**AC servo motor with cables, 400 W**

**Who needs it**
- Machine builders and repair shops that buy drive and motor online and bolt the motor on themselves.
- Most returns come from torn leads and motors that don't fit, so it must drop into existing mounts and survive careless unpacking.

**Performance**
- 400 W, 200 V three-phase; 1.3 N m continuous at 3000 rpm, 3.8 N m peak, 5000 rpm at most.
- The drive gives 2.6 A rms, and 11 A at the crest.
- Rotor inertia up to 0.3 kg cm².
- Position to 20 bits a turn over RS-485, from 5 V and 0.15 A. No memory of turns, no brake.
- Smooth at creeping speed; balanced to G2.5 at 5000 rpm.
- Shaft load 245 N radial at mid-length and 98 N axial, for 15,000 h at 3000 rpm.

**Fit**
- 60 mm square flange; pilot 50 h7, 3 mm high; four 4.5 mm holes on a 70 mm circle, with M4 screws tightened from behind.
- Shaft 14 h6, 30 mm long, 5 x 5 x 22.5 key, end tapped M5.
- Leads end in 4-way and 6-way Mini Universal MATE-N-LOK plugs (172167-1, 172168-1).
- Up to 115 mm behind the mounting face and 50 mm above the shaft axis, leads aside. Motors stand side by side at 65 mm.
- Up to 1.4 kg.

**Environment**
- Continuous duty in 40 °C air on a 250 x 250 x 6 mm aluminium plate, without a fan; winding within class B (130 °C).
- IP65, except shaft passage and plugs. Gearbox oil may stand at the shaft.
- Either lead must bear the motor's weight.

**Volume and making**
- 100,000 a year.
- The maker has machining, presswork, moulding, winding and electronics shops, with suppliers of castings, forgings, profiles, sintered parts, springs, rubber, magnets, bearings, cable and surface treatment.

---

### What the shaft asks for

400 W at 3000 rpm is 400 / 314 = 1.27 N m, so the rated 1.3 N m sets the heat and the 3.8 N m peak sets the current. The belt or pinion load sets the bearings. Their centres lie 8.5 and 75.65 mm behind the mounting face, so 245 N at mid-shaft puts 245 x 90.65 / 67.15 = 331 N on the front bearing and 86 N on the rear one.

### Torque within 115 mm

A permanent-magnet rotor of 29.5 mm runs in a 30.4 mm bore, with a stack 44 mm long. Rated torque then needs 1.3 / (2π x 0.015² x 0.044) = 21 kPa of shear at the gap, which is reasonable for a frame-cooled magnet motor. An induction rotor gives roughly half of that. Its stack would be about 88 mm long, and with the 58 mm that bearings, end turns and encoder take, the motor would reach 146 mm.

Eight poles and twelve teeth keep the end turns short. Each tooth carries 0.29 mWb and 55 turns, with four teeth in series a phase. Torque at 2.6 A rms is 1.5 x 4 x 220 x 0.00029 x 3.68 = 1.4 N m, less about 0.05 for iron and friction. At 11 A the same sum gives 4.2 N m, which leaves a tenth for saturation. At 5000 rpm the windings generate 231 V peak between lines, below the 283 V of a rectified 200 V supply.

Twelve teeth and eight poles cog every 15 degrees. The magnets therefore lie in two rows offset by 7.5 degrees, so that the main ripple of one row opposes the other's. The same lamination serves both rows: its poles sit 3.75 degrees off its tab, and the rear stack is turned over.

### Getting enough copper into the slots

A one-piece stator has no joints, but a winding nozzle must pass between the coils. A 2 mm lane, where 0.56 mm is enough for film alone, takes 0.7 mm from each coil's mean depth of 2.6 mm. With 27% less copper, the rated loss rises from 57 to 78 W. I split the stator into twelve bonded teeth, wind each in the open with 0.53 mm wire, and close them into a ring. Copper fills about 0.62 of the room inside the liners. The price is a tight slot, with room for only one to three turns more.

Laminations are stamped from M400-50A with bonding varnish. PBT-GF30 insulators cover the stack ends, and 0.25 mm PET film wraps each coil side. A ring board joins the coils in star, and epoxy carries heat from the end turns to the frame.

### A frame that squeezes, ends that locate

A housing cast in one with the flange saves a joint. Drawn along the shaft with 1.5 degrees of draft, though, it would lose 1.75 mm over 67 mm, and the wall at the middle of each side is only 2.5 mm. The frame is therefore a 6063 extrusion, sawn and bored. It is shrunk onto the stator with 0.1 mm of interference. Aluminium outgrows steel by 55 x 11e-6 x 80 = 0.05 mm when the frame is 80 K warmer, and the bore's tolerance can take 0.02 mm more, so about 0.03 mm of grip remains. A 2 mm dowel also keys one tooth: peak torque puts 3.8 / 0.0275 = 138 N on it, or 44 MPa.

All four long corners are scooped out at 6.3 mm radius, and bracket and cover follow the same outline. A centred 7 mm M4 head clears the scoop by 0.3 mm, of which the screw's play in its 4.5 mm hole can take 0.25 mm.

Flange and rear bracket are A380 die castings. At this volume the dies pay, and ribs, pockets and head recesses come with the casting. Only seats, registers, faces, holes and edges are cut.

### Which bearing holds the shaft

The encoder disc needs a steady gap, so the rear 6000 bearing locates the shaft. It stands 0.15 mm out of its seat, and a screwed plate clamps it onto a lip. Locating at the front would put the whole frame's length tolerance and heat growth into the encoder gap. The front 6002 floats against a wave washer of 34 to 60 N. Both bearings have C3 clearance, because press fits and a warm rotor close it.

With 5.6 kN of dynamic rating the front bearing lasts (5600 / 331)³ million turns, or 27,000 h. The rear one sees 86 N radially and up to 158 N axially, about 290 N equivalent. With 4.55 kN it lasts (4550 / 290)³ million turns, or 21,000 h.

The C45 shaft is ground on all seats. Bending at the front bearing is 245 x 23.5 / 331 mm³ = 17 MPa, and peak torque adds 6 MPa of shear there. Even trebled for shoulder and keyway, the bending is about 50 MPa, where C45 bears some 250 MPa reversed, so the standard shaft end and the bearings set its diameters, not strength. The oil seal runs on a ground track of 14.95 mm, which the front bearing passes freely. Two brass rings are the balancing stock; a hole of 3.5 x 1.2 mm on a 23.8 mm circle removes 1.2 g mm.

### Twenty bits behind a hot motor

A magnet on the shaft end with one sensor chip is cheaper and bears dirt, but it typically errs by tenths of a degree and sits near the motor's own field. I choose a glass disc with 1024 lines, each interpolated 1024 times: 2²⁰ steps. An LED shines through it onto a detector under a round board. A PPS ring holds LED and board and keeps dust off. The board's 3 mm holes on M2.5 screws let it be shifted to the best signal. The hub has no key; the board stores its angle to phase U.

### Leads that get pulled

Outlets on the sides would spoil the 65 mm spacing, so both leads leave at the top and run forward. In the power lead cover a saddle presses its ridge 1.15 mm into the jacket. The encoder lead has a crimped flange, keyed in the hood. The earth core has the most slack, so it comes taut last. Covers are PBT-GF30 on gaskets, with rubber round both jackets. The tapped holes under the power cover are blind, so no water follows the screws.

### Closing it up, and opening it again

Teeth are wound, ringed and soldered to their board; the heated frame goes over them and the resin is poured. Phase wires are soldered on before the bracket closes over the board. The housing is lowered over the balanced rotor on guides, because the magnets pull hard across 0.45 mm. The rear bearing is pressed on by its inner ring against an anvil at the shaft's tip. Retainer, flange screws, seal, power cover and encoder follow.

Bearings and encoder can be reached by screws, but a new disc needs centring and a new stored angle. That is factory work. The potted winding can't be repaired.

### Check against the brief

- **Rated and peak torque, speed, current:** to be tested; by calculation all are reached but peak torque, which isn't shown. It has nothing to spare beyond the tenth left for saturation, so the field at 11 A has to be calculated first; if saturation takes more, the stack must grow.
- **Inertia:** met, 0.26 kg cm² (core with the shaft inside it 0.09, magnets 0.11, the rest 0.06).
- **Position:** 20 bits met as a count, without brake or memory of turns, as asked; the board's circuit isn't drawn, so clean signals and the supply, about 0.1 A, are to be tested.
- **Shaft loads and life:** met for the bearings' fatigue, 21,000 h at the weaker one; the life of their grease on a hot motor is to be worked out from the bearings' temperature and tested, and may call for a high-temperature grease, which isn't specified yet. An outward pull beyond the washer's force takes up the rear bearing's play and moves the disc; this shift has to be checked against the encoder gap of 0.25 to 0.8 mm, and to be tested.
- **Length, height, spacing:** met, 101.7 mm to the rear screw heads, 43.2 mm above the axis, 60.1 mm wide with the label.
- **Mounting face, shaft end, plugs, M4 access:** met for the first three. M4 access isn't shown: off centre, the heads pass the frame by only 0.07 mm, less than an extrusion may vary, so the scoops must be deepened. Washers don't fit.
- **Mass:** met, about 1.2 kg.
- **Class B:** to be tested. Copper loses 3 x 2.6² x 2.82 = 57 W, iron and friction about 17 W. I estimate 125 °C, only 5 K under the limit, and there is no temperature sensor; the drive must estimate heat from current, which the buyer has still to confirm. If the winding runs hotter than estimated, a longer stack must bring the current down.
- **Balance, smoothness:** to be tested. The worst rotors need nearly all five holes that a ring allows.
- **IP65, oil, hanging by a lead, careless unpacking:** to be tested.
- **100,000 a year:** to be tested; the processes suit that number, but the shop's capacity is still to be proved.

design.py (build123d, millimetres) builds the pieces and their assembly, and ends with product, the parts list, where each made piece names the folder of its shop programs. Its other words: bodies: what moves as one, the first standing still; joins: how the copies of a body hold; joints: a tree, each at 0 in the pose drawn; cables: drawn only; order: each copy with the way it comes from, and how far; show: about six seconds of the product at work; stands: false if it is held, hung or bolted down; mounted: what a wall, door or bench holds; in_place: wound, tied or threaded where it sits; yearly: how many are made in a year; spec: the ratings, loads, sizes and flows of such a product; drives: what moves each axis; tools: tool points with their payload; tolerances: datums, sizes and fits that matter, by piece. Part 1 of 3:

FILE: design.py
"""AC servo motor, 400 W, 200 V, 60 mm flange, with oil seal, keyed shaft and 20-bit optical encoder.

The shaft lies along x and the mounting face at x = 0. Pieces round the shaft are built along their own z,
which points to the shaft's tip, with their y upward.
"""
import functools
import math

from build123d import *


# ---- Mounting face: 60 mm servo flange, pilot 50 h7, four holes for M4 on a 70 mm circle
SQUARE = 60
AXIS_HEIGHT = SQUARE / 2
FLANGE_T = 6.5
FLANGE_CORNER_R = 4.5
PILOT_D, PILOT_H = 50, 3
MOUNT_PCD, MOUNT_HOLE_D = 70, 4.5
CAST_DRAFT, CORE_DRAFT, MOULD_DRAFT = 1.5, 4, 1
LEAD_IN, EDGE_BREAK, FLANGE_CHAMFER = 0.5, 0.3, 0.4
REGISTER_PLAY = 0.01  # off each spigot; with h6, about g6

# ---- Body outline, shared by frame, rear bracket and encoder cover
SCOOP_AT, SCOOP_R, SHOULDER_R = 26.5, 6.3, 3
SCREW_CIRCLE_R = 31
HOUSING_SCREW_ANGLE = 59
COVER_SCREW_ANGLE = 90 - HOUSING_SCREW_ANGLE
HEAD_POCKET_W, HEAD_POCKET_DEPTH = 6.4, 3.2
M3, M3_PITCH, M3_CLEAR = 3, 0.5, 3.4
M25, M25_PITCH, M25_CLEAR = 2.5, 0.45, 2.9
ST22, ST22_PILOT, ST22_CLEAR = 2.2, 1.8, 2.4  # tapping screw

# ---- Frame and rear bracket
FRAME_L = 67
FRAME_FRONT_X = -FLANGE_T
FRAME_REAR_X = FRAME_FRONT_X - FRAME_L
FRAME_BORE_D, STATOR_D = 54, 55
FRAME_TAP_DEPTH, FRAME_DRILL_DEPTH = 10, 12
WIRE_NOTCH_W, WIRE_NOTCH_L, WIRE_NOTCH_R = 17, 3.8, 2.2
EARTH_X, EARTH_Y, EARTH_TURN = -68, -12.2, 90
EARTH_TAP_DEPTH, EARTH_DRILL_DEPTH = 3.2, 4  # blind, so that no resin reaches the thread
DOWEL_D, DOWEL_L, DOWEL_X, DOWEL_TIP_H, DOWEL_TOOTH = 2, 4, -60.5, 26.7, 3  # keys the stator by a tooth's back notch
BRACKET_T = 5
BRACKET_REAR_X = FRAME_REAR_X - BRACKET_T
FLANGE_SPIGOT_H, BRACKET_SPIGOT_H, SPIGOT_WALL = 2.5, 2, 2.2
SPIGOT_GAP_W, PHASE_RELIEF_W = 24, 6.4  # keep the bracket clear of the phase pads and the wires' bare ends
FLANGE_BOSS_D, FLANGE_WEB_Z, FLANGE_RIB_W = 37, -2, 2.5
BRACKET_BOSS_D, BRACKET_WEB_Z, BRACKET_RIB_W = 31, -2.3, 6
POCKET_CORNER_R, POCKET_FLOOR_R = 1.5, 0.8
ENCODER_PILOT_D, ENCODER_PILOT_H = 42.6, 1
ENCODER_SEAT_X = BRACKET_REAR_X - ENCODER_PILOT_H

# ---- Seal and bearings: the rear bearing locates the rotor, the front one floats on a wave washer
SEAL_D, SEAL_W, SEAL_X = 28, 4, -1.2
SEAL_SHOULDER_D, SEAL_OVERSIZE = 24, 0.2  # oversize to DIN 3760
WAVE_D, WAVE_BORE, WAVE_T, WAVE_H, WAVE_PRESS = 31.6, 26.4, 0.4, 1.6, 0.3  # WAVE_H is the fitted height
FRONT_BORE, FRONT_D, FRONT_W, FRONT_RING_D = 15, 32, 9, 20.4  # bearing 6002
REAR_BORE, REAR_D, REAR_W, REAR_RING_D = 10, 26, 8, 15.1  # bearing 6000
BALL_R, RACE_DEPTH = 2.4, 0.8
FRONT_SHOULDER_X = -13
WAVE_SEAT_X = FRONT_SHOULDER_X + FRONT_W + WAVE_H
REAR_NIP = 0.15  # the outer ring stands so far out of its seat, and the retainer clamps it onto the lip
REAR_BEARING_X = ENCODER_SEAT_X - REAR_NIP
REAR_SHOULDER_X = REAR_BEARING_X + REAR_W
LIP_T, LIP_D = 1.2, 21
RETAINER_T, RETAINER_D, RETAINER_LOBE_R, RETAINER_SCREW_R = 1.5, 30, 3.3, 17.5
RETAINER_ANGLES = (90, 210, 330)

# ---- Stator: twelve wound teeth, closed into a ring and potted in the frame
TEETH, TOOTH_PHASE = 12, 7.5
TOOTH_PITCH = 360 / TEETH
SHEET_T, SHEETS = 0.5, 88
STACK_L = SHEET_T * SHEETS
STACK_FRONT_X = -19
STACK_REAR_X = STACK_FRONT_X - STACK_L
STACK_MID_X = STACK_FRONT_X - STACK_L / 2
SHRINK_FIT = 0.1  # leaves 0.03 or more with the frame at 100 C
STATOR_BORE_D, TOOTH_W, SHOE_W = 30.4, 4.5, 6.2
SLOT_FROM, SLOT_TO, SLOT_CORNER_R = 16.2, 24.2, 0.4  # from the axis, along the tooth
TONGUE_AT, TONGUE_R, TONGUE_PLAY = 26.2, 0.6, 0.02
BACK_NOTCH_W, BACK_NOTCH_DEPTH = 2.4, 0.8
PEG_AT, PEG_HOLE_D, PEG_D, PEG_L, PEG_POINT = 25.1, 1.2, 1.1, 2, 0.2  # the peg's tip bears the gate
POST_D, POST_L, POST_POINT = 1.4, 1.5, 0.3  # ends 0.5 short of the bracket's spigot
LINER_T, LINER_GAP, LINER_TUCK, LINER_PROUD = 0.25, 0.015, 2, 2  # proud of each end of the stack
LINER_L = STACK_L + 2 * LINER_PROUD
COIL_GAP = 2 * LINER_T + 4 * LINER_GAP  # two flaps lie between neighbouring coils
COIL_FROM, COIL_TO, COIL_WINDOW_W = SLOT_FROM + LINER_T, SLOT_TO - LINER_T, TOOTH_W + 2 * LINER_T
SADDLE_R = 0.5
SADDLE_H = LINER_PROUD + SADDLE_R
INNER_CHEEK_T, INNER_CHEEK_W, INNER_CHEEK_H = 1, 7, 4.5
OUTER_CHEEK_T, OUTER_CHEEK_W, OUTER_CHEEK_H = 1.8, 11, 6.5
TURNS, WIRE_D, COIL_END_R, COIL_END_L = 55, 0.53, 19, 8.4  # wire to IEC 60317, grade 1, laid in close layers
RING_BOARD_D, RING_BOARD_BORE, RING_BOARD_T = 53.6, 32, 1.2
RING_BOARD_X = STACK_REAR_X - OUTER_CHEEK_H
COIL_END_HOLE_D, POST_HOLE_D = 0.9, 1.7
PHASE_PAD_R, PHASE_PAD_ANGLES = 23.7, (75, 90, 105)  # U, V, W
POTTING_BORE_D, POTTING_GAP, SLOT_OPENING_W = STATOR_BORE_D + 0.1, 0.5, 1.5  # the gap is to the flange's boss

# ---- Rotor: eight poles in two staggered rows of crowned magnets
POLES, STAGGER = 8, 7.5
ROW_SHEETS = SHEETS // 2
ROW_L = SHEET_T * ROW_SHEETS
CORE_D, CORE_SEAT_D, CORE_PLAY, CORE_RIB_W, CORE_RIB_H = 23, 16, 0.04, 0.8, 0.6
TAB_W, TAB_H, GROOVE_W, GROOVE_DEPTH = 2.5, 1, 2.55, 1.2  # each lamination's tab lies in a groove of the shaft
MAGNET_L, MAGNET_T, MAGNET_EDGE_T, BOND = 21.8, 3, 2.4, 0.05  # short of the other row's ribs
ROTOR_D, WRAP_T = 29.5, 0.18  # gives 0.26 kg cm2
BALANCE_D, BALANCE_T = 29, 1.5

# ---- Shaft: 14 h6 x 30, keyway for a 5 x 5 key to DIN 6885, end tapped M5
SHAFT_D, SHAFT_L = 14, 30
KEY_W, KEY_L, KEYWAY_DEPTH, KEY_TURN = 5, 22.5, 3, -8
KEYWAY_W = KEY_W - 0.03  # P9
END_TAP_D, END_TAP_PITCH, END_TAP_DEPTH, END_DRILL_DEPTH, END_CENTRE_D = 5, 0.8, 10, 13, 6.6
SEAL_TRACK_X, SEAL_CONE_L = 3, 1.2
SEAL_TRACK_D, JOURNAL_FRONT_X, JOURNAL_CONE_L = FRONT_BORE - 0.05, -3.4, 0.8  # within the seal's 15 h11 to DIN 3760; the front bearing passes it freely
COLLAR_D, REAR_SHOULDER_D = 19, 13
BEARING_PRESS = 0.01  # with h5 on the journals, about k5
FRONT_JOURNAL_D, REAR_JOURNAL_D = FRONT_BORE + BEARING_PRESS, REAR_BORE + BEARING_PRESS
COLLAR_X = STACK_FRONT_X + BALANCE_T
CORE_SEAT_END_X = STACK_REAR_X - BALANCE_T - 1
JOURNAL_END_X = REAR_BEARING_X + 0.3
STUB_D, STUB_END_X, STUB_TAP_DEPTH, STUB_DRILL_DEPTH = 7, -86, 9.5, 11.5

# ---- Encoder: the LED shines parallel light through a glass disc onto a detector under the board
HUB_D, HUB_L, HUB_NOSE_D, HUB_NOSE_L, HUB_BORE_DEPTH, HUB_PLAY = 13, 8.8, 8, 1.5, 7, 0.01
DISC_D, DISC_BORE, DISC_T, TRACK_R = 26, 8.3, 1, 11  # the bore leaves room to centre the tracks
BASE_D, BASE_H, BASE_SKIRT, BASE_PLAY, BASE_BOSS_D = 46, 11.4, 0.9, 0.1, 5.8
BASE_SCREW_R, BASE_ANGLES = 19, (40, 140, 270)
LED_SEAT, LED_HOLDER_H, LED_HOLDER_D, LED_HOLE_D, LED_RIB_GAP, LED_RIB_T = 3.9, 3.2, 7.4, 4.8, 3.6, 1.1
LED_D, LED_CAN_L, LED_LENS_D, LED_L, LED_FLANGE_D, LED_FLANGE_T = 4.7, 3.3, 4, 4.3, 5.4, 0.3  # TO-46
LED_PITCH, LED_WIRE, LED_LEG_R = 2.54, 0.45, 16.5
BOARD_D, BOARD_BORE, BOARD_T, BOARD_LED_HOLE_D = 44.2, 8, 1.2, 0.9
BOARD_SCREW_HOLE_D = 3  # leaves room to set the detector over the tracks
BOARD_X = ENCODER_SEAT_X - BASE_H
SOCKET_R, SOCKET_W, SOCKET_L, SOCKET_H, SOCKET_PITCH = 15.5, 9.5, 4.1, 4.25, 1.25  # JST GH, five ways

# ---- Encoder cover, with its hood and lead outlet
COVER_L, COVER_EDGE_R = 20, 0.8
COVER_GAP, COVER_GASKET_T, COVER_GASKET_BORE = 0.75, 1, 48.6
COVER_X = BRACKET_REAR_X - COVER_GAP
WALL, COVER_ROOM_D, COVER_LOBE_R, NOTCH_LOBE_R, STOP_D, STOP_PLAY = 2, 56, 4.1, 4.8, 5, 0.3
COVER_CORNER_R, COVER_FLOOR_R = 0.75 * WALL, 0.5 * WALL  # inside
NOTCH_DEPTH = 4.2
NOTCH_CORE_D, NOTCH_CORE_R, COVER_HOLE_D = 4.6, 30.3, 3.3
HOOD_W, HOOD_REAR_H, HOOD_REAR_SLOPE, OUTLET_SLOPE = 26.6, 37, 36, 30
OUTLET_H, OUTLET_BACK = 35.2, 8.5  # middle of the outlet's seat, above the axis and behind the cover's rim
OUTLET_L, OUTLET_T, OUTLET_SCREW_AT = 16.4, 2, 7.75
OUTLET_GAP, OUTLET_SEAL_T, OUTLET_SEAL_W, OUTLET_SEAL_PLAY, SLEEVE_H, OUTLET_PILOT_L = 1.1, 1.4, 13, 0.3, 2.9, 7.2
PAD_POCKET_X, PAD_POCKET_Y, PAD_POCKET_W, PAD_POCKET_L = 10, 4.5, 4, 5  # core out the outlet's pads
CRIMP_W, CRIMP_L, CRIMP_T, CRIMP_BARREL_D, CRIMP_BARREL_L = 9.6, 10.2, 0.8, 7.5, 3
WINDOW_W, WINDOW_R, WINDOW_FROM, WINDOW_TO = 10, 4, 3.8, 14  # behind the cover's rim
HOOD_ROOM_W, HOOD_POCKET_W, HOOD_POCKET_FLOOR = 22.6, 1.4, 28.5
HOOD_RECESS_H, HOOD_RECESS_DEPTH = 5.2, 3  # keeps the hood's rear wall even

# ---- Power lead cover
LID_X, LID_L, LID_W, LID_H = -60.5, 34, 35.6, 11.9
LID_SHOULDER_H, LID_TOP_W, LID_SLOPE_L, LID_EDGE_R = 5.5, 31, 9.5, 0.6
LID_GAP, LID_GASKET_LAP = 1.25, 0.5
LID_GASKET_T, LID_GASKET_BAND = 2, 3  # sponge, squeezed by 0.75, so that it also follows the bracket's draft
LID_TAP_DEPTH, LID_DRILL_DEPTH = 4, 4.8  # blind, so that no water follows the screws
LID_Z = SQUARE + LID_GAP
LID_SCREW_X, LID_SCREW_Y, LID_POCKET_W = -55.7, 13.7, 6.8
LID_LEAD_H, BUSH_SOCKET_D = 5.2, 8.4
GLAND_W, GLAND_L = 11.4, 4.5
BUSH_D, BUSH_BORE, BUSH_L, BUSH_LIP_D, BUSH_LIP_T = 8.7, 6.5, 4.2, 9.2, 1.2
CLAMP_X, CLAMP_W, CLAMP_T, CLAMP_SCREW_AT, CLAMP_PILOT_L = 8.7, 4.6, 2, 6.8, 5.6  # in the power lead cover
CLAMP_BITE, CLAMP_RIDGE_W, CLAMP_BELLY_L, CLAMP_BELLY_H, BED_RIB_AT, BED_RIB_T = 1.15, 1.2, 8.8, 1.2, 1.5, 1

# ---- Leads and plugs: Mini Universal MATE-N-LOK, 4.14 mm pitch
LEAD_D, POWER_CORE_D, SIGNAL_CORE_D, SHIELD_CORE_D = 6.7, 1.9, 1, 1.5  # the shield's drain wire is sleeved at the outer plug
PLUG_PITCH, PLUG_RIM, PLUG_BODY_L, PLUG_L, SILO_W = 4.14, 0.75, 14, 23.7, 3.6
PIN_FROM, PIN_L, PIN_D, PIN_BARREL_D, PLUG_WIRE_HOLE_D = 5, 17.5, 1.2, 2.4, 3
SHRINK_D, SHRINK_NECK_D = 7.9, 5.8
POWER_LEAD = [(-29, 1, 68.5), (-4, 6, 76), (21, 9, 77.5), (51, 11, 76), (77, 10, 73.5), (97, 5, 63)]
POWER_SHRINK = [(105.5, 0, 51), (106.5, -4, 39), (106.5, -7, 31.5)]
POWER_PLUG = ((98, -16.5, 7.5), (-0.35, -0.93, -0.1), -80)  # rear face, heading, roll
MARKER, MARKER_D = [(108.5, -9.5, 29), (108, -11.5, 23.5)], 2.6
ENCODER_LEAD = [(-67, 0, 81), (-38.5, 0, 88.5), (-5.5, 0, 91.5), (26.5, -1, 94), (48, -3, 91.5), (69, -7, 82.5), (81.5, -13, 68.5)]
ENCODER_SHRINK = [(86.5, -19, 51), (87, -25, 32), (82.5, -28, 22.5)]
ENCODER_PLUG = ((68.5, -34, 13), (-0.31, -0.88, -0.35), 5)
POWER_PINS, ENCODER_PINS = (1, 2, 3, 4), (4, 5, 2, 3, 6)  # U, V, W, earth; 5 V, 0 V, data A, data B, shield
SOCKET_PINS = (5, 4, 2, 3, 1)  # the same cores in the board's socket
LOOP_R, LOOP_PITCH, LOOP_BEND_R, LOOP_FROM, LOOP_TO = 23.8, 1.1, 3.6, 16, 28  # the cores' service loop; its angles count from the top

# ---- Labels, left blank
LABEL_T = 0.1
RATING_X, RATING_L, RATING_H = -88.7, 17.6, 24
WARNING_X, WARNING_Z, WARNING_SIDE = -38.8, 28.3, 15


def polar(radius, angle):
    return radius * math.cos(math.radians(angle)), radius * math.sin(math.radians(angle))


def tan(angle):
    return math.tan(math.radians(angle))


HOUSING_SCREWS = [polar(SCREW_CIRCLE_R, HOUSING_SCREW_ANGLE + 90 * k) for k in range(4)]
COVER_SCREWS = [polar(SCREW_CIRCLE_R, COVER_SCREW_ANGLE + 90 * k) for k in range(4)]
MOUNT_HOLES = [polar(MOUNT_PCD / 2, 45 + 90 * k) for k in range(4)]
RETAINER_SCREWS = [polar(RETAINER_SCREW_R, a) for a in RETAINER_ANGLES]
BASE_SCREWS = [polar(BASE_SCREW_R, a) for a in BASE_ANGLES]
TOOTH_ANGLES = [TOOTH_PHASE + TOOTH_PITCH * k for k in range(TEETH)]
DOWEL_Y = round(polar((STATOR_D - BACK_NOTCH_DEPTH) / 2, TOOTH_ANGLES[DOWEL_TOOTH])[0], 2)
OUTLET_SEAT = Plane((0, OUTLET_H, -OUTLET_BACK), (1, 0, 0), (0, *polar(1, OUTLET_SLOPE)))  # in the encoder cover
OUTLET_SCREWS = [(OUTLET_SCREW_AT, 0), (-OUTLET_SCREW_AT, 0)]
LID_SCREWS = [(LID_SCREW_X - LID_X, side * LID_SCREW_Y) for side in (1, -1)]
GLAND_X = LID_L / 2 - GLAND_L  # in the power lead cover
CLAMP_SEAT = LID_LEAD_H - LEAD_D / 2 + CLAMP_BITE
CLAMP_SCREWS = [(0, CLAMP_SCREW_AT), (0, -CLAMP_SCREW_AT)]
BASE = (Align.CENTER, Align.CENTER, Align.MIN)
TOP = (Align.CENTER, Align.CENTER, Align.MAX)


# ======================================================================== shared sketches

def body_outline():
    """The square with its four corners scooped out for the mounting screws."""
    with BuildSketch() as outline:
        Rectangle(SQUARE, SQUARE)
        with GridLocations(2 * SCOOP_AT, 2 * SCOOP_AT, 2, 2):
            Circle(SCOOP_R, mode=Mode.SUBTRACT)
        fillet(outline.vertices(), SHOULDER_R)
    return outline.sketch


def edge_slots(angle, width):
    """Four round-ended slots, from the screws at that angle out through the nearest side."""
    with BuildSketch() as slots:
        for k in range(4):
            x, y = polar(SCREW_CIRCLE_R, angle + 90 * k)
            dx, dy = polar(width, 90 * (round(angle / 90) + k))
            SlotCenterPoint((x + dx, y + dy), (x, y), width)
    return slots.sketch


def kidney_pockets(mouth, floor, inner_d, outer_d, rib_w, rib_angles):
    """The ring between a bearing boss and a spigot, parted by ribs, from z = mouth to z = floor."""
    with BuildPart() as pockets:
        with BuildSketch(Plane.XY.offset(mouth)) as ring:
            Circle(outer_d / 2)
            Circle(inner_d / 2, mode=Mode.SUBTRACT)
            for angle in rib_angles:
                Rectangle(outer_d, rib_w, rotation=angle, align=(Align.MIN, Align.CENTER), mode=Mode.SUBTRACT)
            fillet(ring.vertices(), POCKET_CORNER_R)
        extrude(amount=floor - mouth, taper=CORE_DRAFT)
        fillet(pockets.edges().filter_by_position(Axis.Z, floor - 0.01, floor + 0.01), POCKET_FLOOR_R)
    return pockets.part


def turned(points):
    """A half section through (radius, z), to be revolved about z."""
    with BuildSketch(Plane.XZ) as section:
        with BuildLine():
            Polyline(*points, close=True)
        make_face()
    return section.sketch


def tapped_hole(size, pitch, tap_depth, drill_depth):
    """Half section of a blind tapped hole that runs from z = 0 toward -z."""
    core = (size - pitch) / 2
    return turned([(0, 0), (size / 2, 0), (size / 2, -tap_depth), (core, -tap_depth), (core, -drill_depth), (0, -drill_depth - core * tan(20))])


@functools.cache
def blind_thread(size, pitch, tap_depth, drill_depth):
    with BuildPart() as hole:
        revolve(tapped_hole(size, pitch, tap_depth, drill_depth), Axis.Z)
    return hole.part


# ======================================================================== housing

FLANGE_POCKET = (FLANGE_WEB_Z, FLANGE_BOSS_D, FRAME_BORE_D - 2 * SPIGOT_WALL, FLANGE_RIB_W, range(0, 360, 60))
BRACKET_POCKET = (BRACKET_WEB_Z, BRACKET_BOSS_D, STATOR_D - 2 * SPIGOT_WALL, BRACKET_RIB_W, RETAINER_ANGLES + BASE_ANGLES)


def flange_casting(stock):
    """The flange's body; stock lies on the mounting face, pilot, back face and spigot."""
    back = -FLANGE_T - stock
    with BuildPart() as casting:
        with BuildSketch(Plane.XY.offset(back)):
            side = SQUARE + 2 * stock * tan(CAST_DRAFT)
            RectangleRounded(side, side, FLANGE_CORNER_R)
        extrude(amount=FLANGE_T + 2 * stock, taper=CAST_DRAFT)
        lean, ring_r, boss_r = stock and tan(CORE_DRAFT), (FRAME_BORE_D - REGISTER_PLAY) / 2 + stock, FLANGE_BOSS_D / 2
        revolve(turned([(0, 0), (PILOT_D / 2 + stock + PILOT_H * lean, 0), (PILOT_D / 2 + stock, PILOT_H + stock), (0, PILOT_H + stock)]), Axis.Z)
        ring_end, ring_in = back - FLANGE_SPIGOT_H, FRAME_BORE_D / 2 - SPIGOT_WALL
        revolve(turned([(ring_in + (-FLANGE_T - back) * tan(CORE_DRAFT), back), (ring_r + FLANGE_SPIGOT_H * lean, back), (ring_r, ring_end),
                        (ring_in + (-FLANGE_T - ring_end) * tan(CORE_DRAFT), ring_end)]), Axis.Z)
        boss_end = FRONT_SHOULDER_X - stock
        revolve(turned([(0, back), (boss_r + (back + FLANGE_T) * tan(CAST_DRAFT), back), (boss_r + (boss_end + FLANGE_T) * tan(CAST_DRAFT), boss_end), (0, boss_end)]), Axis.Z)
        add(kidney_pockets(back, *FLANGE_POCKET), mode=Mode.SUBTRACT)
        extrude(Plane.XY.offset(-HEAD_POCKET_DEPTH) * edge_slots(HOUSING_SCREW_ANGLE, HEAD_POCKET_W), HEAD_POCKET_DEPTH + 1, taper=-CORE_DRAFT, mode=Mode.SUBTRACT)
    return casting.part


def make_front_flange():
    """Die casting with pilot, seal bore and the floating bearing's seat; z = 0 is the mounting face."""
    with BuildPart() as flange:
        add(flange_casting(0))
        revolve(turned([(0, PILOT_H), (SEAL_D / 2 + EDGE_BREAK, PILOT_H), (SEAL_D / 2, PILOT_H - EDGE_BREAK), (SEAL_D / 2, SEAL_X), (SEAL_SHOULDER_D / 2, SEAL_X),
                        (SEAL_SHOULDER_D / 2, WAVE_SEAT_X), (FRONT_D / 2, WAVE_SEAT_X), (FRONT_D / 2, FRONT_SHOULDER_X + LEAD_IN),
                        (FRONT_D / 2 + LEAD_IN, FRONT_SHOULDER_X), (0, FRONT_SHOULDER_X)]), Axis.Z, mode=Mode.SUBTRACT)
        rims = flange.edges().filter_by(GeomType.CIRCLE)
        chamfer(rims.filter_by_position(Axis.Z, PILOT_H, PILOT_H).sort_by(SortBy.RADIUS)[-1], EDGE_BREAK)
        spigot_end = -FLANGE_T - FLANGE_SPIGOT_H
        chamfer(flange.edges().filter_by(GeomType.CIRCLE).filter_by_position(Axis.Z, spigot_end, spigot_end).sort_by(SortBy.RADIUS)[-1], LEAD_IN)
        rim = flange.edges().filter_by_position(Axis.Z, -0.01, 0.01)
        chamfer([e for e in rim if max(abs(e.center().X), abs(e.center().Y)) > SQUARE / 2 - FLANGE_CHAMFER or e.center().length > MOUNT_PCD / 2], FLANGE_CHAMFER)
        with Locations(*MOUNT_HOLES):
            CounterSinkHole(MOUNT_HOLE_D / 2, MOUNT_HOLE_D / 2 + FLANGE_CHAMFER, counter_sink_angle=90)
        back = flange.edges().filter_by_position(Axis.Z, -FLANGE_T - 0.01, -FLANGE_T + 0.01)
        chamfer([e for e in back if e.geom_type == GeomType.LINE and e.length > SQUARE / 2 or math.hypot(e.center().X, e.center().Y) > SQUARE / 2], EDGE_BREAK)
        with Locations(*HOUSING_SCREWS):
            Hole(M3_CLEAR / 2)
    return flange.part


def make_frame():
    """Extruded tube that is shrunk onto the stator; z = 0 is its front end."""
    shoulder = STACK_FRONT_X - FRAME_FRONT_X
    with BuildPart() as frame:
        extrude(body_outline(), -FRAME_L)
        revolve(turned([(0, 0), (FRAME_BORE_D / 2 + EDGE_BREAK, 0), (FRAME_BORE_D / 2, -EDGE_BREAK), (FRAME_BORE_D / 2, shoulder), (STATOR_D / 2, shoulder),
                        (STATOR_D / 2, LEAD_IN - FRAME_L), (STATOR_D / 2 + LEAD_IN, -FRAME_L), (0, -FRAME_L)]), Axis.Z, mode=Mode.SUBTRACT)
        thread = blind_thread(M3, M3_PITCH, FRAME_TAP_DEPTH, FRAME_DRILL_DEPTH)
        with Locations(*HOUSING_SCREWS, *[Location((x, y, -FRAME_L), (180, 0, 0)) for x, y in HOUSING_SCREWS]):
            add(thread, mode=Mode.SUBTRACT)
        with BuildSketch(Plane.XZ.offset(-SQUARE / 2)):  # way for the phase wires, hole for the dowel
            with Locations((0, -FRAME_L)):
                RectangleRounded(WIRE_NOTCH_W, 2 * WIRE_NOTCH_L, WIRE_NOTCH_R)
            with Locations((DOWEL_Y, DOWEL_X - FRAME_FRONT_X)):
                Circle(DOWEL_D / 2)
        extrude(amount=SQUARE / 4, mode=Mode.SUBTRACT)
        with Locations(Location((EARTH_Y, SQUARE / 2, EARTH_X - FRAME_FRONT_X), (-90, 0, 0))):
            add(blind_thread(M3, M3_PITCH, EARTH_TAP_DEPTH, EARTH_DRILL_DEPTH), mode=Mode.SUBTRACT)
        with Locations(*[Location((y, SQUARE / 2, LID_SCREW_X - FRAME_FRONT_X), (-90, 0, 0)) for _, y in LID_SCREWS]):
            add(blind_thread(M3, M3_PITCH, LID_TAP_DEPTH, LID_DRILL_DEPTH), mode=Mode.SUBTRACT)
    return frame.part


LIP_Z = REAR_SHOULDER_X - FRAME_REAR_X  # in the rear bracket


def phase_relief(mouth):
    """Pocket opposite the phase wires' solder joints, from z = mouth down to the bracket's web."""
    with BuildPart() as relief:
        with BuildSketch(Plane.XY.offset(mouth)):
            with BuildLine():
                pads = ThreePointArc(*[polar(PHASE_PAD_R, angle) for angle in PHASE_PAD_ANGLES])
            SlotArc(pads, PHASE_RELIEF_W)
        extrude(amount=mouth - BRACKET_WEB_Z, dir=(0, 0, -1), taper=CORE_DRAFT)
        fillet(relief.edges().group_by(Axis.Z)[0], POCKET_FLOOR_R)
    return relief.part


def bracket_casting(stock):
    """The bracket's body; stock lies on both faces, the spigot and the encoder's pilot."""
    with BuildPart() as casting:
        extrude(Plane.XY.offset(stock) * body_outline(), -BRACKET_T - 2 * stock, taper=CAST_DRAFT)
        lean, ring_r, boss_r = stock and tan(CORE_DRAFT), (STATOR_D - REGISTER_PLAY) / 2 + stock, BRACKET_BOSS_D / 2
        ring_end, ring_in = BRACKET_SPIGOT_H + stock, STATOR_D / 2 - SPIGOT_WALL
        revolve(turned([(ring_in + stock * tan(CORE_DRAFT), stock), (ring_r + BRACKET_SPIGOT_H * lean, stock), (ring_r, ring_end), (ring_in + ring_end * tan(CORE_DRAFT), ring_end)]), Axis.Z)
        with BuildSketch(Plane.XY.offset(stock)):  # the phase wires pass the spigot here
            Rectangle(SPIGOT_GAP_W, SQUARE, align=(Align.CENTER, Align.MIN))
        extrude(amount=BRACKET_SPIGOT_H, taper=-CORE_DRAFT, mode=Mode.SUBTRACT)
        boss_end = LIP_Z + LIP_T + stock
        revolve(turned([(0, stock), (boss_r - stock * tan(CORE_DRAFT), stock), (boss_r - boss_end * tan(CORE_DRAFT), boss_end), (0, boss_end)]), Axis.Z)
        pilot_r, pilot_end = ENCODER_PILOT_D / 2 + stock, -BRACKET_T - ENCODER_PILOT_H - stock
        revolve(turned([(0, -BRACKET_T), (pilot_r + ENCODER_PILOT_H * lean, -BRACKET_T), (pilot_r, pilot_end), (0, pilot_end)]), Axis.Z)
        add(kidney_pockets(stock, *BRACKET_POCKET), mode=Mode.SUBTRACT)
        add(phase_relief(stock), mode=Mode.SUBTRACT)
    return casting.part


def make_rear_bracket():
    """Die casting that carries the locating bearing and the encoder; z = 0 lies on the frame."""
    seat = -BRACKET_T - ENCODER_PILOT_H
    with BuildPart() as bracket:
        add(bracket_casting(0))
        revolve(turned([(0, LIP_Z + LIP_T), (LIP_D / 2, LIP_Z + LIP_T), (LIP_D / 2, LIP_Z), (REAR_D / 2, LIP_Z), (REAR_D / 2, seat + LEAD_IN),
                        (REAR_D / 2 + LEAD_IN, seat), (0, seat)]), Axis.Z, mode=Mode.SUBTRACT)
        spigot_r = (STATOR_D - REGISTER_PLAY) / 2
        revolve(turned([(spigot_r - LEAD_IN, BRACKET_SPIGOT_H), (spigot_r + LEAD_IN, BRACKET_SPIGOT_H), (spigot_r + LEAD_IN, BRACKET_SPIGOT_H - 2 * LEAD_IN)]), Axis.Z, mode=Mode.SUBTRACT)
        chamfer(bracket.edges().filter_by(GeomType.CIRCLE).group_by(Axis.Z)[0].sort_by(SortBy.RADIUS)[-1], EDGE_BREAK)
        with Locations(*HOUSING_SCREWS):
            Hole(M3_CLEAR / 2)
        with Locations(*COVER_SCREWS, *RETAINER_SCREWS):
            Hole(M3 / 2)
        with Locations(*BASE_SCREWS):
            Hole(M25 / 2)
    return bracket.part


def retainer_outline():
    with BuildSketch() as outline:
        Circle(RETAINER_D / 2)
        for x, y in RETAINER_SCREWS:
            SlotCenterPoint((0.75 * x, 0.75 * y), (x, y), 2 * RETAINER_LOBE_R)
        fillet([v for v in outline.vertices() if abs(math.hypot(v.X, v.Y) - RETAINER_D / 2) < 0.01 and abs(v.Y) > 0.01], RETAINER_T)
    return outline.sketch


def make_bearing_retainer():
    with BuildPart() as retainer:
        extrude(retainer_outline(), RETAINER_T)
        Hole(LIP_D / 2)
        with Locations(*RETAINER_SCREWS):
            Hole(M3_CLEAR / 2)
    return retainer.part


# ======================================================================== stator
# Its pieces lie along their own x, which runs from the motor's axis out through the tooth.

def tooth_outline():
    """Shoe, tooth and a twelfth of the yoke, with a tongue on one side and a groove on the other."""
    outer = (STATOR_D + SHRINK_FIT) / 2
    with BuildSketch() as outline:
        Polygon((0, 0), polar(SQUARE, -TOOTH_PITCH / 2), polar(SQUARE, TOOTH_PITCH / 2), align=None)
        Circle(outer, mode=Mode.INTERSECT)
        Rectangle(2 * SLOT_TO, SQUARE, mode=Mode.SUBTRACT)
        Rectangle(SLOT_TO, TOOTH_W, align=(Align.MIN, Align.CENTER))
        Rectangle(SLOT_FROM, SHOE_W, align=(Align.MIN, Align.CENTER))
        Circle(STATOR_BORE_D / 2, mode=Mode.SUBTRACT)
        fillet([v for v in outline.vertices() if abs(v.Y) < SHOE_W / 2 + 0.01 and 0.01 < abs(v.Y)], SLOT_CORNER_R)
        with Locations(polar(TONGUE_AT, TOOTH_PITCH / 2)):
            Circle(TONGUE_R)
        with Locations(polar(TONGUE_AT, -TOOTH_PITCH / 2)):
            Circle(TONGUE_R + TONGUE_PLAY, mode=Mode.SUBTRACT)
        with Locations((outer, 0)):  # the winder grips the tooth here
            RectangleRounded(2 * BACK_NOTCH_DEPTH, BACK_NOTCH_W, SLOT_CORNER_R, mode=Mode.SUBTRACT)
    return outline.sketch


def make_stator_lamination():
    with BuildPart() as lamination:
        extrude(tooth_outline(), SHEET_T)
        with Locations((PEG_AT, 0)):
            Hole(PEG_HOLE_D / 2)
    return lamination.part


INSULATOR_CHEEKS = [(SLOT_FROM - INNER_CHEEK_T / 2, INNER_CHEEK_T, INNER_CHEEK_W, INNER_CHEEK_H), (SLOT_TO + OUTER_CHEEK_T / 2, OUTER_CHEEK_T, OUTER_CHEEK_W, OUTER_CHEEK_H)]


def make_tooth_insulator():
    """Saddle and two cheeks for the end turns, which the liners lap; a peg enters the stack, a post locates the connection board."""
    with BuildPart() as insulator:
        with BuildSketch(Plane.YZ.offset(SLOT_FROM - INNER_CHEEK_T / 2)) as saddle:
            Rectangle(TOOTH_W, SADDLE_H, align=(Align.CENTER, Align.MIN))
            fillet(saddle.vertices().group_by(Axis.Y)[-1], SADDLE_R)
        extrude(amount=SLOT_TO - SLOT_FROM + INNER_CHEEK_T)
        for at, thick, wide, high in INSULATOR_CHEEKS:
            with BuildSketch(), Locations((at, 0)):
                Rectangle(thick, wide)
            extrude(amount=high, taper=MOULD_DRAFT)
        with Locations((PEG_AT, 0, OUTER_CHEEK_H)):
            Cone(POST_D / 2, POST_D / 2 - POST_L * tan(MOULD_DRAFT), POST_L, align=BASE)
        with Locations((PEG_AT, 0)):
            Cone(PEG_D / 2 - PEG_L * tan(MOULD_DRAFT), PEG_D / 2, PEG_L, align=TOP)
        chamfer(insulator.edges().group_by(Axis.Z)[0], PEG_POINT)
        chamfer(insulator.edges().group_by(Axis.Z)[-1], POST_POINT)
    return insulator.part


def slot_middle(x, gap):
    """The point at x that lies so far short of the slot's middle plane."""
    return x, x * tan(TOOTH_PITCH / 2) - gap / polar(1, TOOTH_PITCH / 2)[0]


def liner_path():
    """Corners of the film's middle: a tuck, along shoe, flank and yoke, and a flap down the slot's middle that laps the tuck."""
    shoe, flank, yoke = SLOT_FROM + LINER_T / 2, (TOOTH_W + LINER_T) / 2, SLOT_TO - LINER_T / 2
    flap = LINER_GAP + LINER_T / 2
    tuck = flap + LINER_GAP + LINER_T
    return [slot_middle(shoe + LINER_TUCK, tuck), slot_middle(shoe, tuck), (shoe, flank), (yoke, flank), slot_middle(yoke, flap), slot_middle(shoe, flap)]


def creased_film(path):
    with BuildPart() as film:
        with BuildSketch():
            with BuildLine():
                FilletPolyline(*path, radius=SLOT_CORNER_R - LINER_T / 2)
            trace(line_width=LINER_T)
        extrude(amount=LINER_L / 2, both=True)
    return film.part


def make_slot_liner():
    """Film that wraps one side of a coil all round; tuck and flap are folded over after winding, and part it from the next phase."""
    return creased_film(liner_path())


@functools.cache
def coil_envelope():
    """The coil with its window filled: it deepens toward the yoke as the slot widens. Both wire ends stand up at the rear."""
    with BuildPart() as envelope:
        for at in (COIL_FROM, COIL_TO):
            build = slot_middle(at, COIL_GAP / 2)[1] - COIL_WINDOW_W / 2
            with BuildSketch(Plane.YZ.offset(at)):
                RectangleRounded(COIL_WINDOW_W + 2 * build, STACK_L + 2 * (SADDLE_H + build), SADDLE_R + build)
        loft(ruled=True)
        with BuildSketch(Plane.XY.offset(-STACK_L / 2 - SADDLE_H)), Locations(polar(COIL_END_R, TOOTH_PITCH / 4), polar(COIL_END_R, -TOOTH_PITCH / 4)):
            Circle(WIRE_D / 2)
        extrude(amount=SADDLE_H - COIL_END_L)
    return envelope.part


def make_stator_coil():
    with BuildPart() as coil:
        add(coil_envelope())
        with BuildSketch(Plane.YZ):
            RectangleRounded(COIL_WINDOW_W, STACK_L + 2 * SADDLE_H, SADDLE_R)
        extrude(amount=SLOT_TO, mode=Mode.SUBTRACT)
        tuck_end, tuck, shoe, yoke, flap, _ = liner_path()
        with BuildSketch() as room:  # for the liners' bends and tucks
            with Locations(shoe, yoke, flap):
                Rectangle(2 * LINER_T, 2 * LINER_T)
            SlotCenterPoint((Vector(tuck) + Vector(tuck_end)) / 2, tuck_end, 1.5 * LINER_T)
            mirror(about=Plane.XZ)
        extrude(amount=LINER_L / 2, both=True, mode=Mode.SUBTRACT)
    return coil.part


def make_stator_potting():
    """Resin round the end turns, joined through the slot openings; z = 0 is the middle of the stack.

    It is poured under vacuum round a mandrel, and also fills the slots between wires, films and iron
    """
    with BuildPart() as potting:
        with Locations((0, 0, STACK_L / 2)):
            Cylinder(FRAME_BORE_D / 2, OUTER_CHEEK_H, align=BASE)
        with Locations((0, 0, -STACK_L / 2)):
            Cylinder(STATOR_D / 2, OUTER_CHEEK_H, align=TOP)
        with PolarLocations(SLOT_FROM, TEETH, TOOTH_PITCH / 2):
            Box(SLOT_TO - SLOT_FROM, SLOT_OPENING_W, STACK_L)
        Hole(POTTING_BORE_D / 2)
        with Locations((0, 0, FRONT_SHOULDER_X - POTTING_GAP - STACK_MID_X)):
            Cylinder(FLANGE_BOSS_D / 2 + POTTING_GAP, OUTER_CHEEK_H, align=BASE, mode=Mode.SUBTRACT)
        with BuildSketch():
            RegularPolygon(SLOT_TO, TEETH, major_radius=False, rotation=TOOTH_PITCH / 2)
            RegularPolygon(SLOT_FROM, TEETH, major_radius=False, rotation=TOOTH_PITCH / 2, mode=Mode.SUBTRACT)
        extrude(amount=LINER_L / 2, both=True, mode=Mode.SUBTRACT)
        with PolarLocations(0, TEETH):
            add(coil_envelope(), mode=Mode.SUBTRACT)
            for at, thick, wide, high in INSULATOR_CHEEKS:
                with Locations((at, 0)):
                    Box(thick, wide, STACK_L + 2 * high, mode=Mode.SUBTRACT)
            with Locations(((SLOT_FROM + SLOT_TO) / 2, 0)):
                Box(SLOT_TO - SLOT_FROM, TOOTH_W, STACK_L + 2 * SADDLE_H, mode=Mode.SUBTRACT)
    return potting.part


def make_connection_board():
    """Ring board that joins the twelve coils in star; its top faces the rear."""
    with BuildPart() as board:
        with BuildSketch():
            Circle(RING_BOARD_D / 2)
            Circle(RING_BOARD_BORE / 2, mode=Mode.SUBTRACT)
            with PolarLocations(COIL_END_R, 2 * TEETH):
                Circle(COIL_END_HOLE_D / 2, mode=Mode.SUBTRACT)
            with PolarLocations(PEG_AT, TEETH, -TOOTH_PHASE):
                Circle(POST_HOLE_D / 2, mode=Mode.SUBTRACT)
        extrude(amount=RING_BOARD_T)
    return board.part


# ======================================================================== rotor

def shaft_front_steps():
    """(radius, z) from the tip back to the collar; z = 0 lies in the mounting face."""
    return [(SHAFT_D / 2 - LEAD_IN, SHAFT_L), (SHAFT_D / 2, SHAFT_L - LEAD_IN), (SHAFT_D / 2, SEAL_TRACK_X + SEAL_CONE_L), (SEAL_TRACK_D / 2, SEAL_TRACK_X),
            (SEAL_TRACK_D / 2, JOURNAL_FRONT_X + JOURNAL_CONE_L), (FRONT_JOURNAL_D / 2, JOURNAL_FRONT_X), (FRONT_JOURNAL_D / 2, FRONT_SHOULDER_X),
            (COLLAR_D / 2 - EDGE_BREAK, FRONT_SHOULDER_X), (COLLAR_D / 2, FRONT_SHOULDER_X - EDGE_BREAK)]


def shaft_rear_steps():
    """(radius, z) from the encoder's end forward to the collar."""
    seat_r = CORE_SEAT_D / 2
    return [(STUB_D / 2 - EDGE_BREAK, STUB_END_X), (STUB_D / 2, STUB_END_X + EDGE_BREAK), (STUB_D / 2, JOURNAL_END_X), (REAR_JOURNAL_D / 2 - LEAD_IN, JOURNAL_END_X),
            (REAR_JOURNAL_D / 2, JOURNAL_END_X + LEAD_IN), (REAR_JOURNAL_D / 2, REAR_SHOULDER_X), (REAR_SHOULDER_D / 2, REAR_SHOULDER_X), (REAR_SHOULDER_D / 2, CORE_SEAT_END_X),
            (seat_r - LEAD_IN, CORE_SEAT_END_X), (seat_r, CORE_SEAT_END_X + 2 * LEAD_IN), (seat_r, COLLAR_X), (COLLAR_D / 2, COLLAR_X)]


def make_shaft():
    with BuildPart() as shaft:
        revolve(turned([(0, SHAFT_L), *shaft_front_steps(), *reversed(shaft_rear_steps()), (0, STUB_END_X)]), Axis.Z)
        with Locations((0, 0, SHAFT_L)):
            add(blind_thread(END_TAP_D, END_TAP_PITCH, END_TAP_DEPTH, END_DRILL_DEPTH), mode=Mode.SUBTRACT)
            Cone(0, END_CENTRE_D / 2, END_CENTRE_D / 2 / tan(30), align=TOP, mode=Mode.SUBTRACT)
        with Locations(Location((0, 0, STUB_END_X), (180, 0, 0))):
            add(blind_thread(M3, M3_PITCH, STUB_TAP_DEPTH, STUB_DRILL_DEPTH), mode=Mode.SUBTRACT)
        with BuildSketch(Plane.XZ.offset(KEYWAY_DEPTH - SHAFT_D / 2)), Locations((0, SHAFT_L)):
            SlotCenterToCenter(2 * KEY_L, KEYWAY_W, rotation=90)
        extrude(amount=-KEYWAY_DEPTH, mode=Mode.SUBTRACT)
        with BuildSketch(Plane.XZ.offset(GROOVE_DEPTH - CORE_SEAT_D / 2)):
            SlotCenterPoint((0, (CORE_SEAT_END_X + STACK_FRONT_X) / 2), (0, STACK_FRONT_X), GROOVE_W)
        extrude(amount=-GROOVE_DEPTH, mode=Mode.SUBTRACT)
    return shaft.part


def make_rotor_lamination():
    """Its poles lie half the stagger off its tab; the rear row is turned over, and so gains the other half."""
    bore = (CORE_SEAT_D + CORE_PLAY) / 2
    with BuildPart() as lamination:
        with BuildSketch():
            Circle(CORE_D / 2)
            with PolarLocations(CORE_D / 2, POLES, 180 / POLES + STAGGER / 2):  # ribs that space the magnets
                Rectangle(2 * CORE_RIB_H, CORE_RIB_W)
            Circle(bore, mode=Mode.SUBTRACT)
            with Locations((0, CORE_SEAT_D / 2)):
                RectangleRounded(TAB_W, 2 * TAB_H, EDGE_BREAK)
        extrude(amount=SHEET_T)
    return lamination.part


def make_magnet():
    inner = CORE_D / 2 + BOND
    half = 180 / POLES - math.degrees((CORE_RIB_W / 2 + BOND) / inner)
    with BuildPart() as magnet:
        with BuildSketch():
            with BuildLine():
                foot = ThreePointArc(polar(inner, -half), (inner, 0), polar(inner, half))
                crown = ThreePointArc(polar(inner + MAGNET_EDGE_T, -half), (inner + MAGNET_T, 0), polar(inner + MAGNET_EDGE_T, half))
                Line(foot @ 0, crown @ 0)
                Line(foot @ 1, crown @ 1)
            make_face()
        extrude(amount=-MAGNET_L)
    return magnet.part


def tube(outside, bore, length):
    with BuildPart() as piece:
        Cylinder(outside / 2, length, align=BASE)
        Hole(bore / 2)
    return piece.part


def make_magnet_wrap():
    return tube(ROTOR_D, ROTOR_D - 2 * WRAP_T, STACK_L)


def make_balance_ring():
    """Stock for balancing the rotor, with a half key, to G2.5 at 5000 rpm.

    The balancing machine sinks up to five flat holes, 3.5 x 1.2 on a 23.8 circle; they differ from rotor to rotor and are left out
    """
    with BuildPart() as ring:
        Cylinder(BALANCE_D / 2, BALANCE_T, align=BASE)
        Hole(CORE_SEAT_D / 2 + BOND)
    return ring.part


# ======================================================================== encoder
# Its pieces stand on their own z = 0 and rise toward the motor's rear.

def make_encoder_hub():
    """Clamps the rear bearing's inner ring and carries the disc."""
    bore, end = (STUB_D + HUB_PLAY) / 2, HUB_L + HUB_NOSE_L
    with BuildPart() as hub:
        revolve(turned([(bore + EDGE_BREAK, 0), (HUB_D / 2 - EDGE_BREAK, 0), (HUB_D / 2, EDGE_BREAK), (HUB_D / 2, HUB_L), (HUB_NOSE_D / 2, HUB_L), (HUB_NOSE_D / 2, end - EDGE_BREAK),
                        (HUB_NOSE_D / 2 - EDGE_BREAK, end), (M3_CLEAR / 2, end), (M3_CLEAR / 2, HUB_BORE_DEPTH), (bore, HUB_BORE_DEPTH), (bore, EDGE_BREAK)]), Axis.Z)
    return hub.part


def make_code_disc():
    return tube(DISC_D, DISC_BORE, DISC_T)


def make_encoder_base():
    """Dust ring with three posts for the board and an arm that holds the LED under the disc."""
    parting, bore = Plane.XY.offset(LED_SEAT), ENCODER_PILOT_D + BASE_PLAY - 2 * LED_SEAT * tan(MOULD_DRAFT)
    with BuildPart() as base:
        for high, sign in ((BASE_H - LED_SEAT, 1), (LED_SEAT + BASE_SKIRT, -1)):
            lean, end = high * tan(MOULD_DRAFT), LED_SEAT + sign * high
            revolve(turned([(bore / 2, LED_SEAT), (BASE_D / 2, LED_SEAT), (BASE_D / 2 - lean, end), (bore / 2 + lean, end)]), Axis.Z)
        for high in (BASE_H - LED_SEAT, -LED_SEAT):
            with BuildSketch(parting), Locations(*BASE_SCREWS):
                Circle(BASE_BOSS_D / 2)
            extrude(amount=high, taper=MOULD_DRAFT)
            with BuildSketch(parting), Locations(*BASE_SCREWS):
                Circle(M25_CLEAR / 2)
            extrude(amount=high, taper=-MOULD_DRAFT / 2, mode=Mode.SUBTRACT)
        with BuildSketch(parting):
            with Locations((-TRACK_R, 0)):
                Circle(LED_HOLDER_D / 2)
                Rectangle(bore / 2 + LED_RIB_T / 2 - TRACK_R, LED_RIB_GAP + 2 * LED_RIB_T, align=(Align.MAX, Align.CENTER))
            with Locations((-TRACK_R - LED_HOLDER_D / 2, 0)):
                Rectangle(BASE_D, LED_RIB_GAP, align=(Align.MAX, Align.CENTER), mode=Mode.SUBTRACT)
        extrude(amount=LED_HOLDER_H, taper=MOULD_DRAFT)
        with Locations((-TRACK_R, 0)):
            Hole(LED_HOLE_D / 2)
    return base.part


def make_encoder_led():
    """Infrared point source in a can whose lens makes its light parallel; z = 0 on its flange. The leads pass round the disc and up through the board."""
    out, low, high = TRACK_R - LED_LEG_R, -LED_FLANGE_T - 2.5 * LED_WIRE, BASE_H + BOARD_T + 1 - LED_SEAT
    with BuildPart() as led:
        Cylinder(LED_LENS_D / 2, LED_L, align=BASE)
        fillet(led.edges().group_by(Axis.Z)[-1], 0.45 * LED_LENS_D)
        Cylinder(LED_D / 2, LED_CAN_L, align=BASE)
        Cylinder(LED_FLANGE_D / 2, LED_FLANGE_T, align=TOP)
        for side in (1, -1):
            with BuildSketch(Plane.XZ.offset(side * LED_PITCH / 2)):
                with BuildLine() as lead:
                    FilletPolyline((0, -LED_FLANGE_T / 2), (0, low), (out, low), (out, high), radius=LED_WIRE)
                    offset(lead.line, LED_WIRE / 2)
                make_face()
            extrude(amount=LED_WIRE / 2, both=True)
    return led.part

def make_encoder_board():
    with BuildPart() as board:
        with BuildSketch():
            Circle(BOARD_D / 2)
            Circle(BOARD_BORE / 2, mode=Mode.SUBTRACT)
            with Locations(*BASE_SCREWS):
                Circle(BOARD_SCREW_HOLE_D / 2, mode=Mode.SUBTRACT)
            with Locations((-LED_LEG_R, LED_PITCH / 2), (-LED_LEG_R, -LED_PITCH / 2)):
                Circle(BOARD_LED_HOLE_D / 2, mode=Mode.SUBTRACT)
        extrude(amount=BOARD_T)
    return board.part


SOCKET_MOUTH = (SOCKET_W - 2, SOCKET_L - 0.8, SOCKET_H - 1.5)
SOCKET_WAYS = [(k - 2) * SOCKET_PITCH for k in range(5)]


def make_board_socket():
    with BuildPart() as socket:
        Box(SOCKET_W, SOCKET_L, SOCKET_H, align=BASE)
        with Locations((0, SOCKET_L / 2, SOCKET_H / 2)):
            Box(*SOCKET_MOUTH, align=(Align.CENTER, Align.MAX, Align.CENTER), mode=Mode.SUBTRACT)
    return socket.part


def make_board_plug():
    """y = 0 is the socket's mouth."""
    with BuildPart() as plug:
        Box(SOCKET_MOUTH[0] + 0.04, *SOCKET_MOUTH[1:], align=(Align.CENTER, Align.MAX, Align.CENTER))
        Box(SOCKET_W - 1, 2, SOCKET_H - 0.5, align=(Align.CENTER, Align.MIN, Align.CENTER))
        with BuildSketch(Plane.XZ.offset(-2)), Locations(*[(x, 0) for x in SOCKET_WAYS]):
            Rectangle(SIGNAL_CORE_D + 0.05, SIGNAL_CORE_D + 0.05)
        extrude(amount=3, mode=Mode.SUBTRACT)
    return plug.part


# ======================================================================== covers

def hood_profile():
    """Side view of the hood as (y, z): rim, the outlet's seat, the ridge and the rear slope."""
    front = OUTLET_H - OUTLET_BACK * tan(OUTLET_SLOPE)
    ridge = (HOOD_REAR_H + COVER_L * tan(HOOD_REAR_SLOPE) - front) / (tan(OUTLET_SLOPE) + tan(HOOD_REAR_SLOPE))
    foot = COVER_ROOM_D / 2 - WALL
    return [(foot, 0), (front, 0), (front + ridge * tan(OUTLET_SLOPE), -ridge), (HOOD_REAR_H, -COVER_L), (foot, -COVER_L)]


def cover_room():
    """The room for the encoder, between the lobes round the eight screws."""
    with BuildPart() as room:
        with BuildSketch() as section:
            Circle(COVER_ROOM_D / 2)
            with Locations(*COVER_SCREWS):
                Circle(COVER_LOBE_R, mode=Mode.SUBTRACT)
            with Locations(*HOUSING_SCREWS):
                Circle(NOTCH_LOBE_R, mode=Mode.SUBTRACT)
            fillet([v for v in section.vertices() if abs(v.Y) > 1], COVER_CORNER_R)
        extrude(amount=WALL - COVER_L)
        draft(room.faces().filter_by(GeomType.CYLINDER), Plane.XY, -MOULD_DRAFT)
        fillet(room.edges().group_by(Axis.Z)[0], COVER_FLOOR_R)
    return room.part


def hood_room():
    """The lead's way down into the cover, with a rebate that keys its crimp flange, and a blind pocket beyond each of the outlet's screws."""
    top, long, taper = hood_profile()[2][0], WINDOW_TO - WINDOW_FROM, 0.6 * MOULD_DRAFT
    mouth, deep = Plane.XZ.offset(-top).shift_origin((0, top, -WINDOW_FROM - long / 2)), top - COVER_ROOM_D / 2 + WALL
    with BuildPart() as room:
        with BuildSketch(mouth):
            RectangleRounded(WINDOW_W, long, WALL / 4)
        extrude(amount=deep, taper=taper)
        split(bisect_by=OUTLET_SEAT.offset(-CRIMP_T))
        with BuildSketch(mouth):
            RectangleRounded(WINDOW_W, long, WINDOW_R)
        extrude(amount=deep, taper=taper)
        with BuildSketch(mouth), GridLocations(HOOD_ROOM_W - HOOD_POCKET_W, 0, 2, 1):
            RectangleRounded(HOOD_POCKET_W, long, WALL / 4)
        extrude(amount=top - HOOD_POCKET_FLOOR, taper=taper)
    return room.part


def hood_recess():
    with BuildPart() as recess:
        with BuildSketch(Plane.XY.offset(-COVER_L)), Locations((0, SQUARE / 2 + HOOD_RECESS_H / 2)):
            RectangleRounded(HOOD_ROOM_W - WALL / 2, HOOD_RECESS_H, WALL / 2)
        extrude(amount=HOOD_RECESS_DEPTH, taper=MOULD_DRAFT)
    return recess.part


def cover_notches():
    """Room for the bracket's screw heads; the lobes behind them are cored out."""
    with BuildPart() as notches:
        extrude(Plane.XY.offset(-NOTCH_DEPTH) * edge_slots(HOUSING_SCREW_ANGLE, HEAD_POCKET_W), NOTCH_DEPTH, taper=-3 * MOULD_DRAFT)
        with BuildSketch(Plane.XY.offset(-NOTCH_DEPTH)), PolarLocations(NOTCH_CORE_R, 4, HOUSING_SCREW_ANGLE):
            Circle(NOTCH_CORE_D / 2)
        extrude(amount=NOTCH_DEPTH + WALL - COVER_L, taper=MOULD_DRAFT)
    return notches.part


def cover_screw_holes(side):
    """The screw holes' front (1) or rear (-1) halves, which widen from the middle."""
    with BuildPart() as holes:
        with BuildSketch(Plane.XY.offset(-COVER_L / 2)), Locations(*COVER_SCREWS):
            Circle(COVER_HOLE_D / 2)
        extrude(amount=side * COVER_L / 2 + (side > 0) * COVER_GAP, taper=-0.6 * MOULD_DRAFT)
    return holes.part


def cover_skin():
    with BuildPart() as skin:
        extrude(body_outline(), -COVER_L, taper=MOULD_DRAFT)
        fillet(skin.edges().group_by(Axis.Z)[0], COVER_EDGE_R)
        with BuildPart() as hood:
            with BuildSketch(Plane.YZ):
                Polygon(*reversed(hood_profile()), align=None)
            extrude(amount=HOOD_W, both=True)
            with BuildSketch():
                Rectangle(HOOD_W, 2 * SQUARE)
            extrude(amount=-COVER_L, taper=MOULD_DRAFT, mode=Mode.INTERSECT)
    return skin.part


def cover_moulding():
    """Cup with the hood on top; z = 0 is its rim. Notches leave the bracket's screw heads free."""
    with BuildPart() as cover:
        add(cover_skin())
        with Locations(*COVER_SCREWS):  # stops that set the gasket's squeeze
            Cylinder(STOP_D / 2, COVER_GAP, align=BASE)
        for room in (cover_room(), hood_room(), hood_recess(), cover_notches(), cover_screw_holes(1), cover_screw_holes(-1)):
            add(room, mode=Mode.SUBTRACT)
    return cover.part


def make_encoder_cover():
    with BuildPart() as cover:
        add(cover_moulding())
        with BuildSketch(OUTLET_SEAT), Locations(*OUTLET_SCREWS):
            Circle(ST22_PILOT / 2)
        extrude(amount=-OUTLET_PILOT_L, mode=Mode.SUBTRACT)
    return cover.part


def cover_gasket_outline():
    with BuildSketch() as outline:
        add(body_outline())
        add(edge_slots(HOUSING_SCREW_ANGLE, HEAD_POCKET_W), mode=Mode.SUBTRACT)
        add(edge_slots(COVER_SCREW_ANGLE, STOP_D + STOP_PLAY), mode=Mode.SUBTRACT)
    return outline.sketch


def make_cover_gasket():
    with BuildPart() as gasket:
        extrude(cover_gasket_outline(), COVER_GASKET_T)
        Hole(COVER_GASKET_BORE / 2)
    return gasket.part


OUTLET_W = HOOD_W - 2 * OUTLET_BACK * tan(MOULD_DRAFT)


def outlet_lead_in():
    """Cone that leads the seal's sleeve into the outlet."""
    with BuildPart() as cone:
        Cone(BUSH_SOCKET_D / 2 + EDGE_BREAK, BUSH_SOCKET_D / 2, EDGE_BREAK, align=BASE)
    return cone.part


def make_lead_outlet():
    """Lid of the hood, which presses the seal onto it and round the jacket; a pad under each screw sets the squeeze."""
    with BuildPart() as outlet:
        with BuildSketch():
            RectangleRounded(OUTLET_W, OUTLET_L, COVER_EDGE_R)
        extrude(amount=OUTLET_T, taper=3 * MOULD_DRAFT)
        fillet(outlet.edges().group_by(Axis.Z)[-1], COVER_EDGE_R / 2)
        with BuildSketch():
            RectangleRounded(OUTLET_W, OUTLET_L, COVER_EDGE_R)
            Rectangle(OUTLET_SEAL_W + 2 * OUTLET_SEAL_PLAY, OUTLET_L, mode=Mode.SUBTRACT)
            with GridLocations(2 * PAD_POCKET_X, 2 * PAD_POCKET_Y, 2, 2):
                RectangleRounded(PAD_POCKET_W, PAD_POCKET_L, LEAD_IN, mode=Mode.SUBTRACT)
        extrude(amount=-OUTLET_GAP)
        with Locations(*OUTLET_SCREWS):
            Hole(ST22_CLEAR / 2)
        Hole(BUSH_SOCKET_D / 2)
        add(outlet_lead_in(), mode=Mode.SUBTRACT)
    return outlet.part


def make_outlet_seal():
    """Gasket and bush in one, drawn free: it lies on hood and crimp flange, and its sleeve is squeezed between outlet and jacket."""
    with BuildPart() as seal:
        with BuildSketch():
            RectangleRounded(OUTLET_SEAL_W, OUTLET_L - 0.4, COVER_EDGE_R)
        extrude(amount=OUTLET_SEAL_T)
        Cylinder(BUSH_D / 2, SLEEVE_H, align=BASE)
        Hole(BUSH_BORE / 2)
    return seal.part


def lid_body(inset):
    """Upright skirt, then sides that lean in and a long slope at the rear; inset gives the room inside."""
    lean = LID_SHOULDER_H * tan(MOULD_DRAFT)
    front, rear, half, top = LID_L / 2 - inset, inset - LID_L / 2, LID_W / 2 - inset, LID_H - inset
    shoulder = LID_SHOULDER_H - 0.5 * inset
    ridge = LID_TOP_W / 2 - 0.7 * inset
    with BuildPart() as body:
        with BuildSketch(Plane.XZ):
            Polygon((rear, 0), (front, 0), (front - 2 * lean, top), (LID_SLOPE_L - LID_L / 2 + 0.3 * inset, top), (rear + lean, shoulder), align=None)
        extrude(amount=LID_W, both=True)
        with BuildSketch(Plane.YZ):
            Polygon((-half, 0), (half, 0), (half - lean, shoulder), (ridge, top), (-ridge, top), (lean - half, shoulder), align=None)
        extrude(amount=LID_L, both=True, mode=Mode.INTERSECT)
        fillet([edge for edge in body.edges() if edge.center().Z > 0.01], LID_EDGE_R)
    return body.part
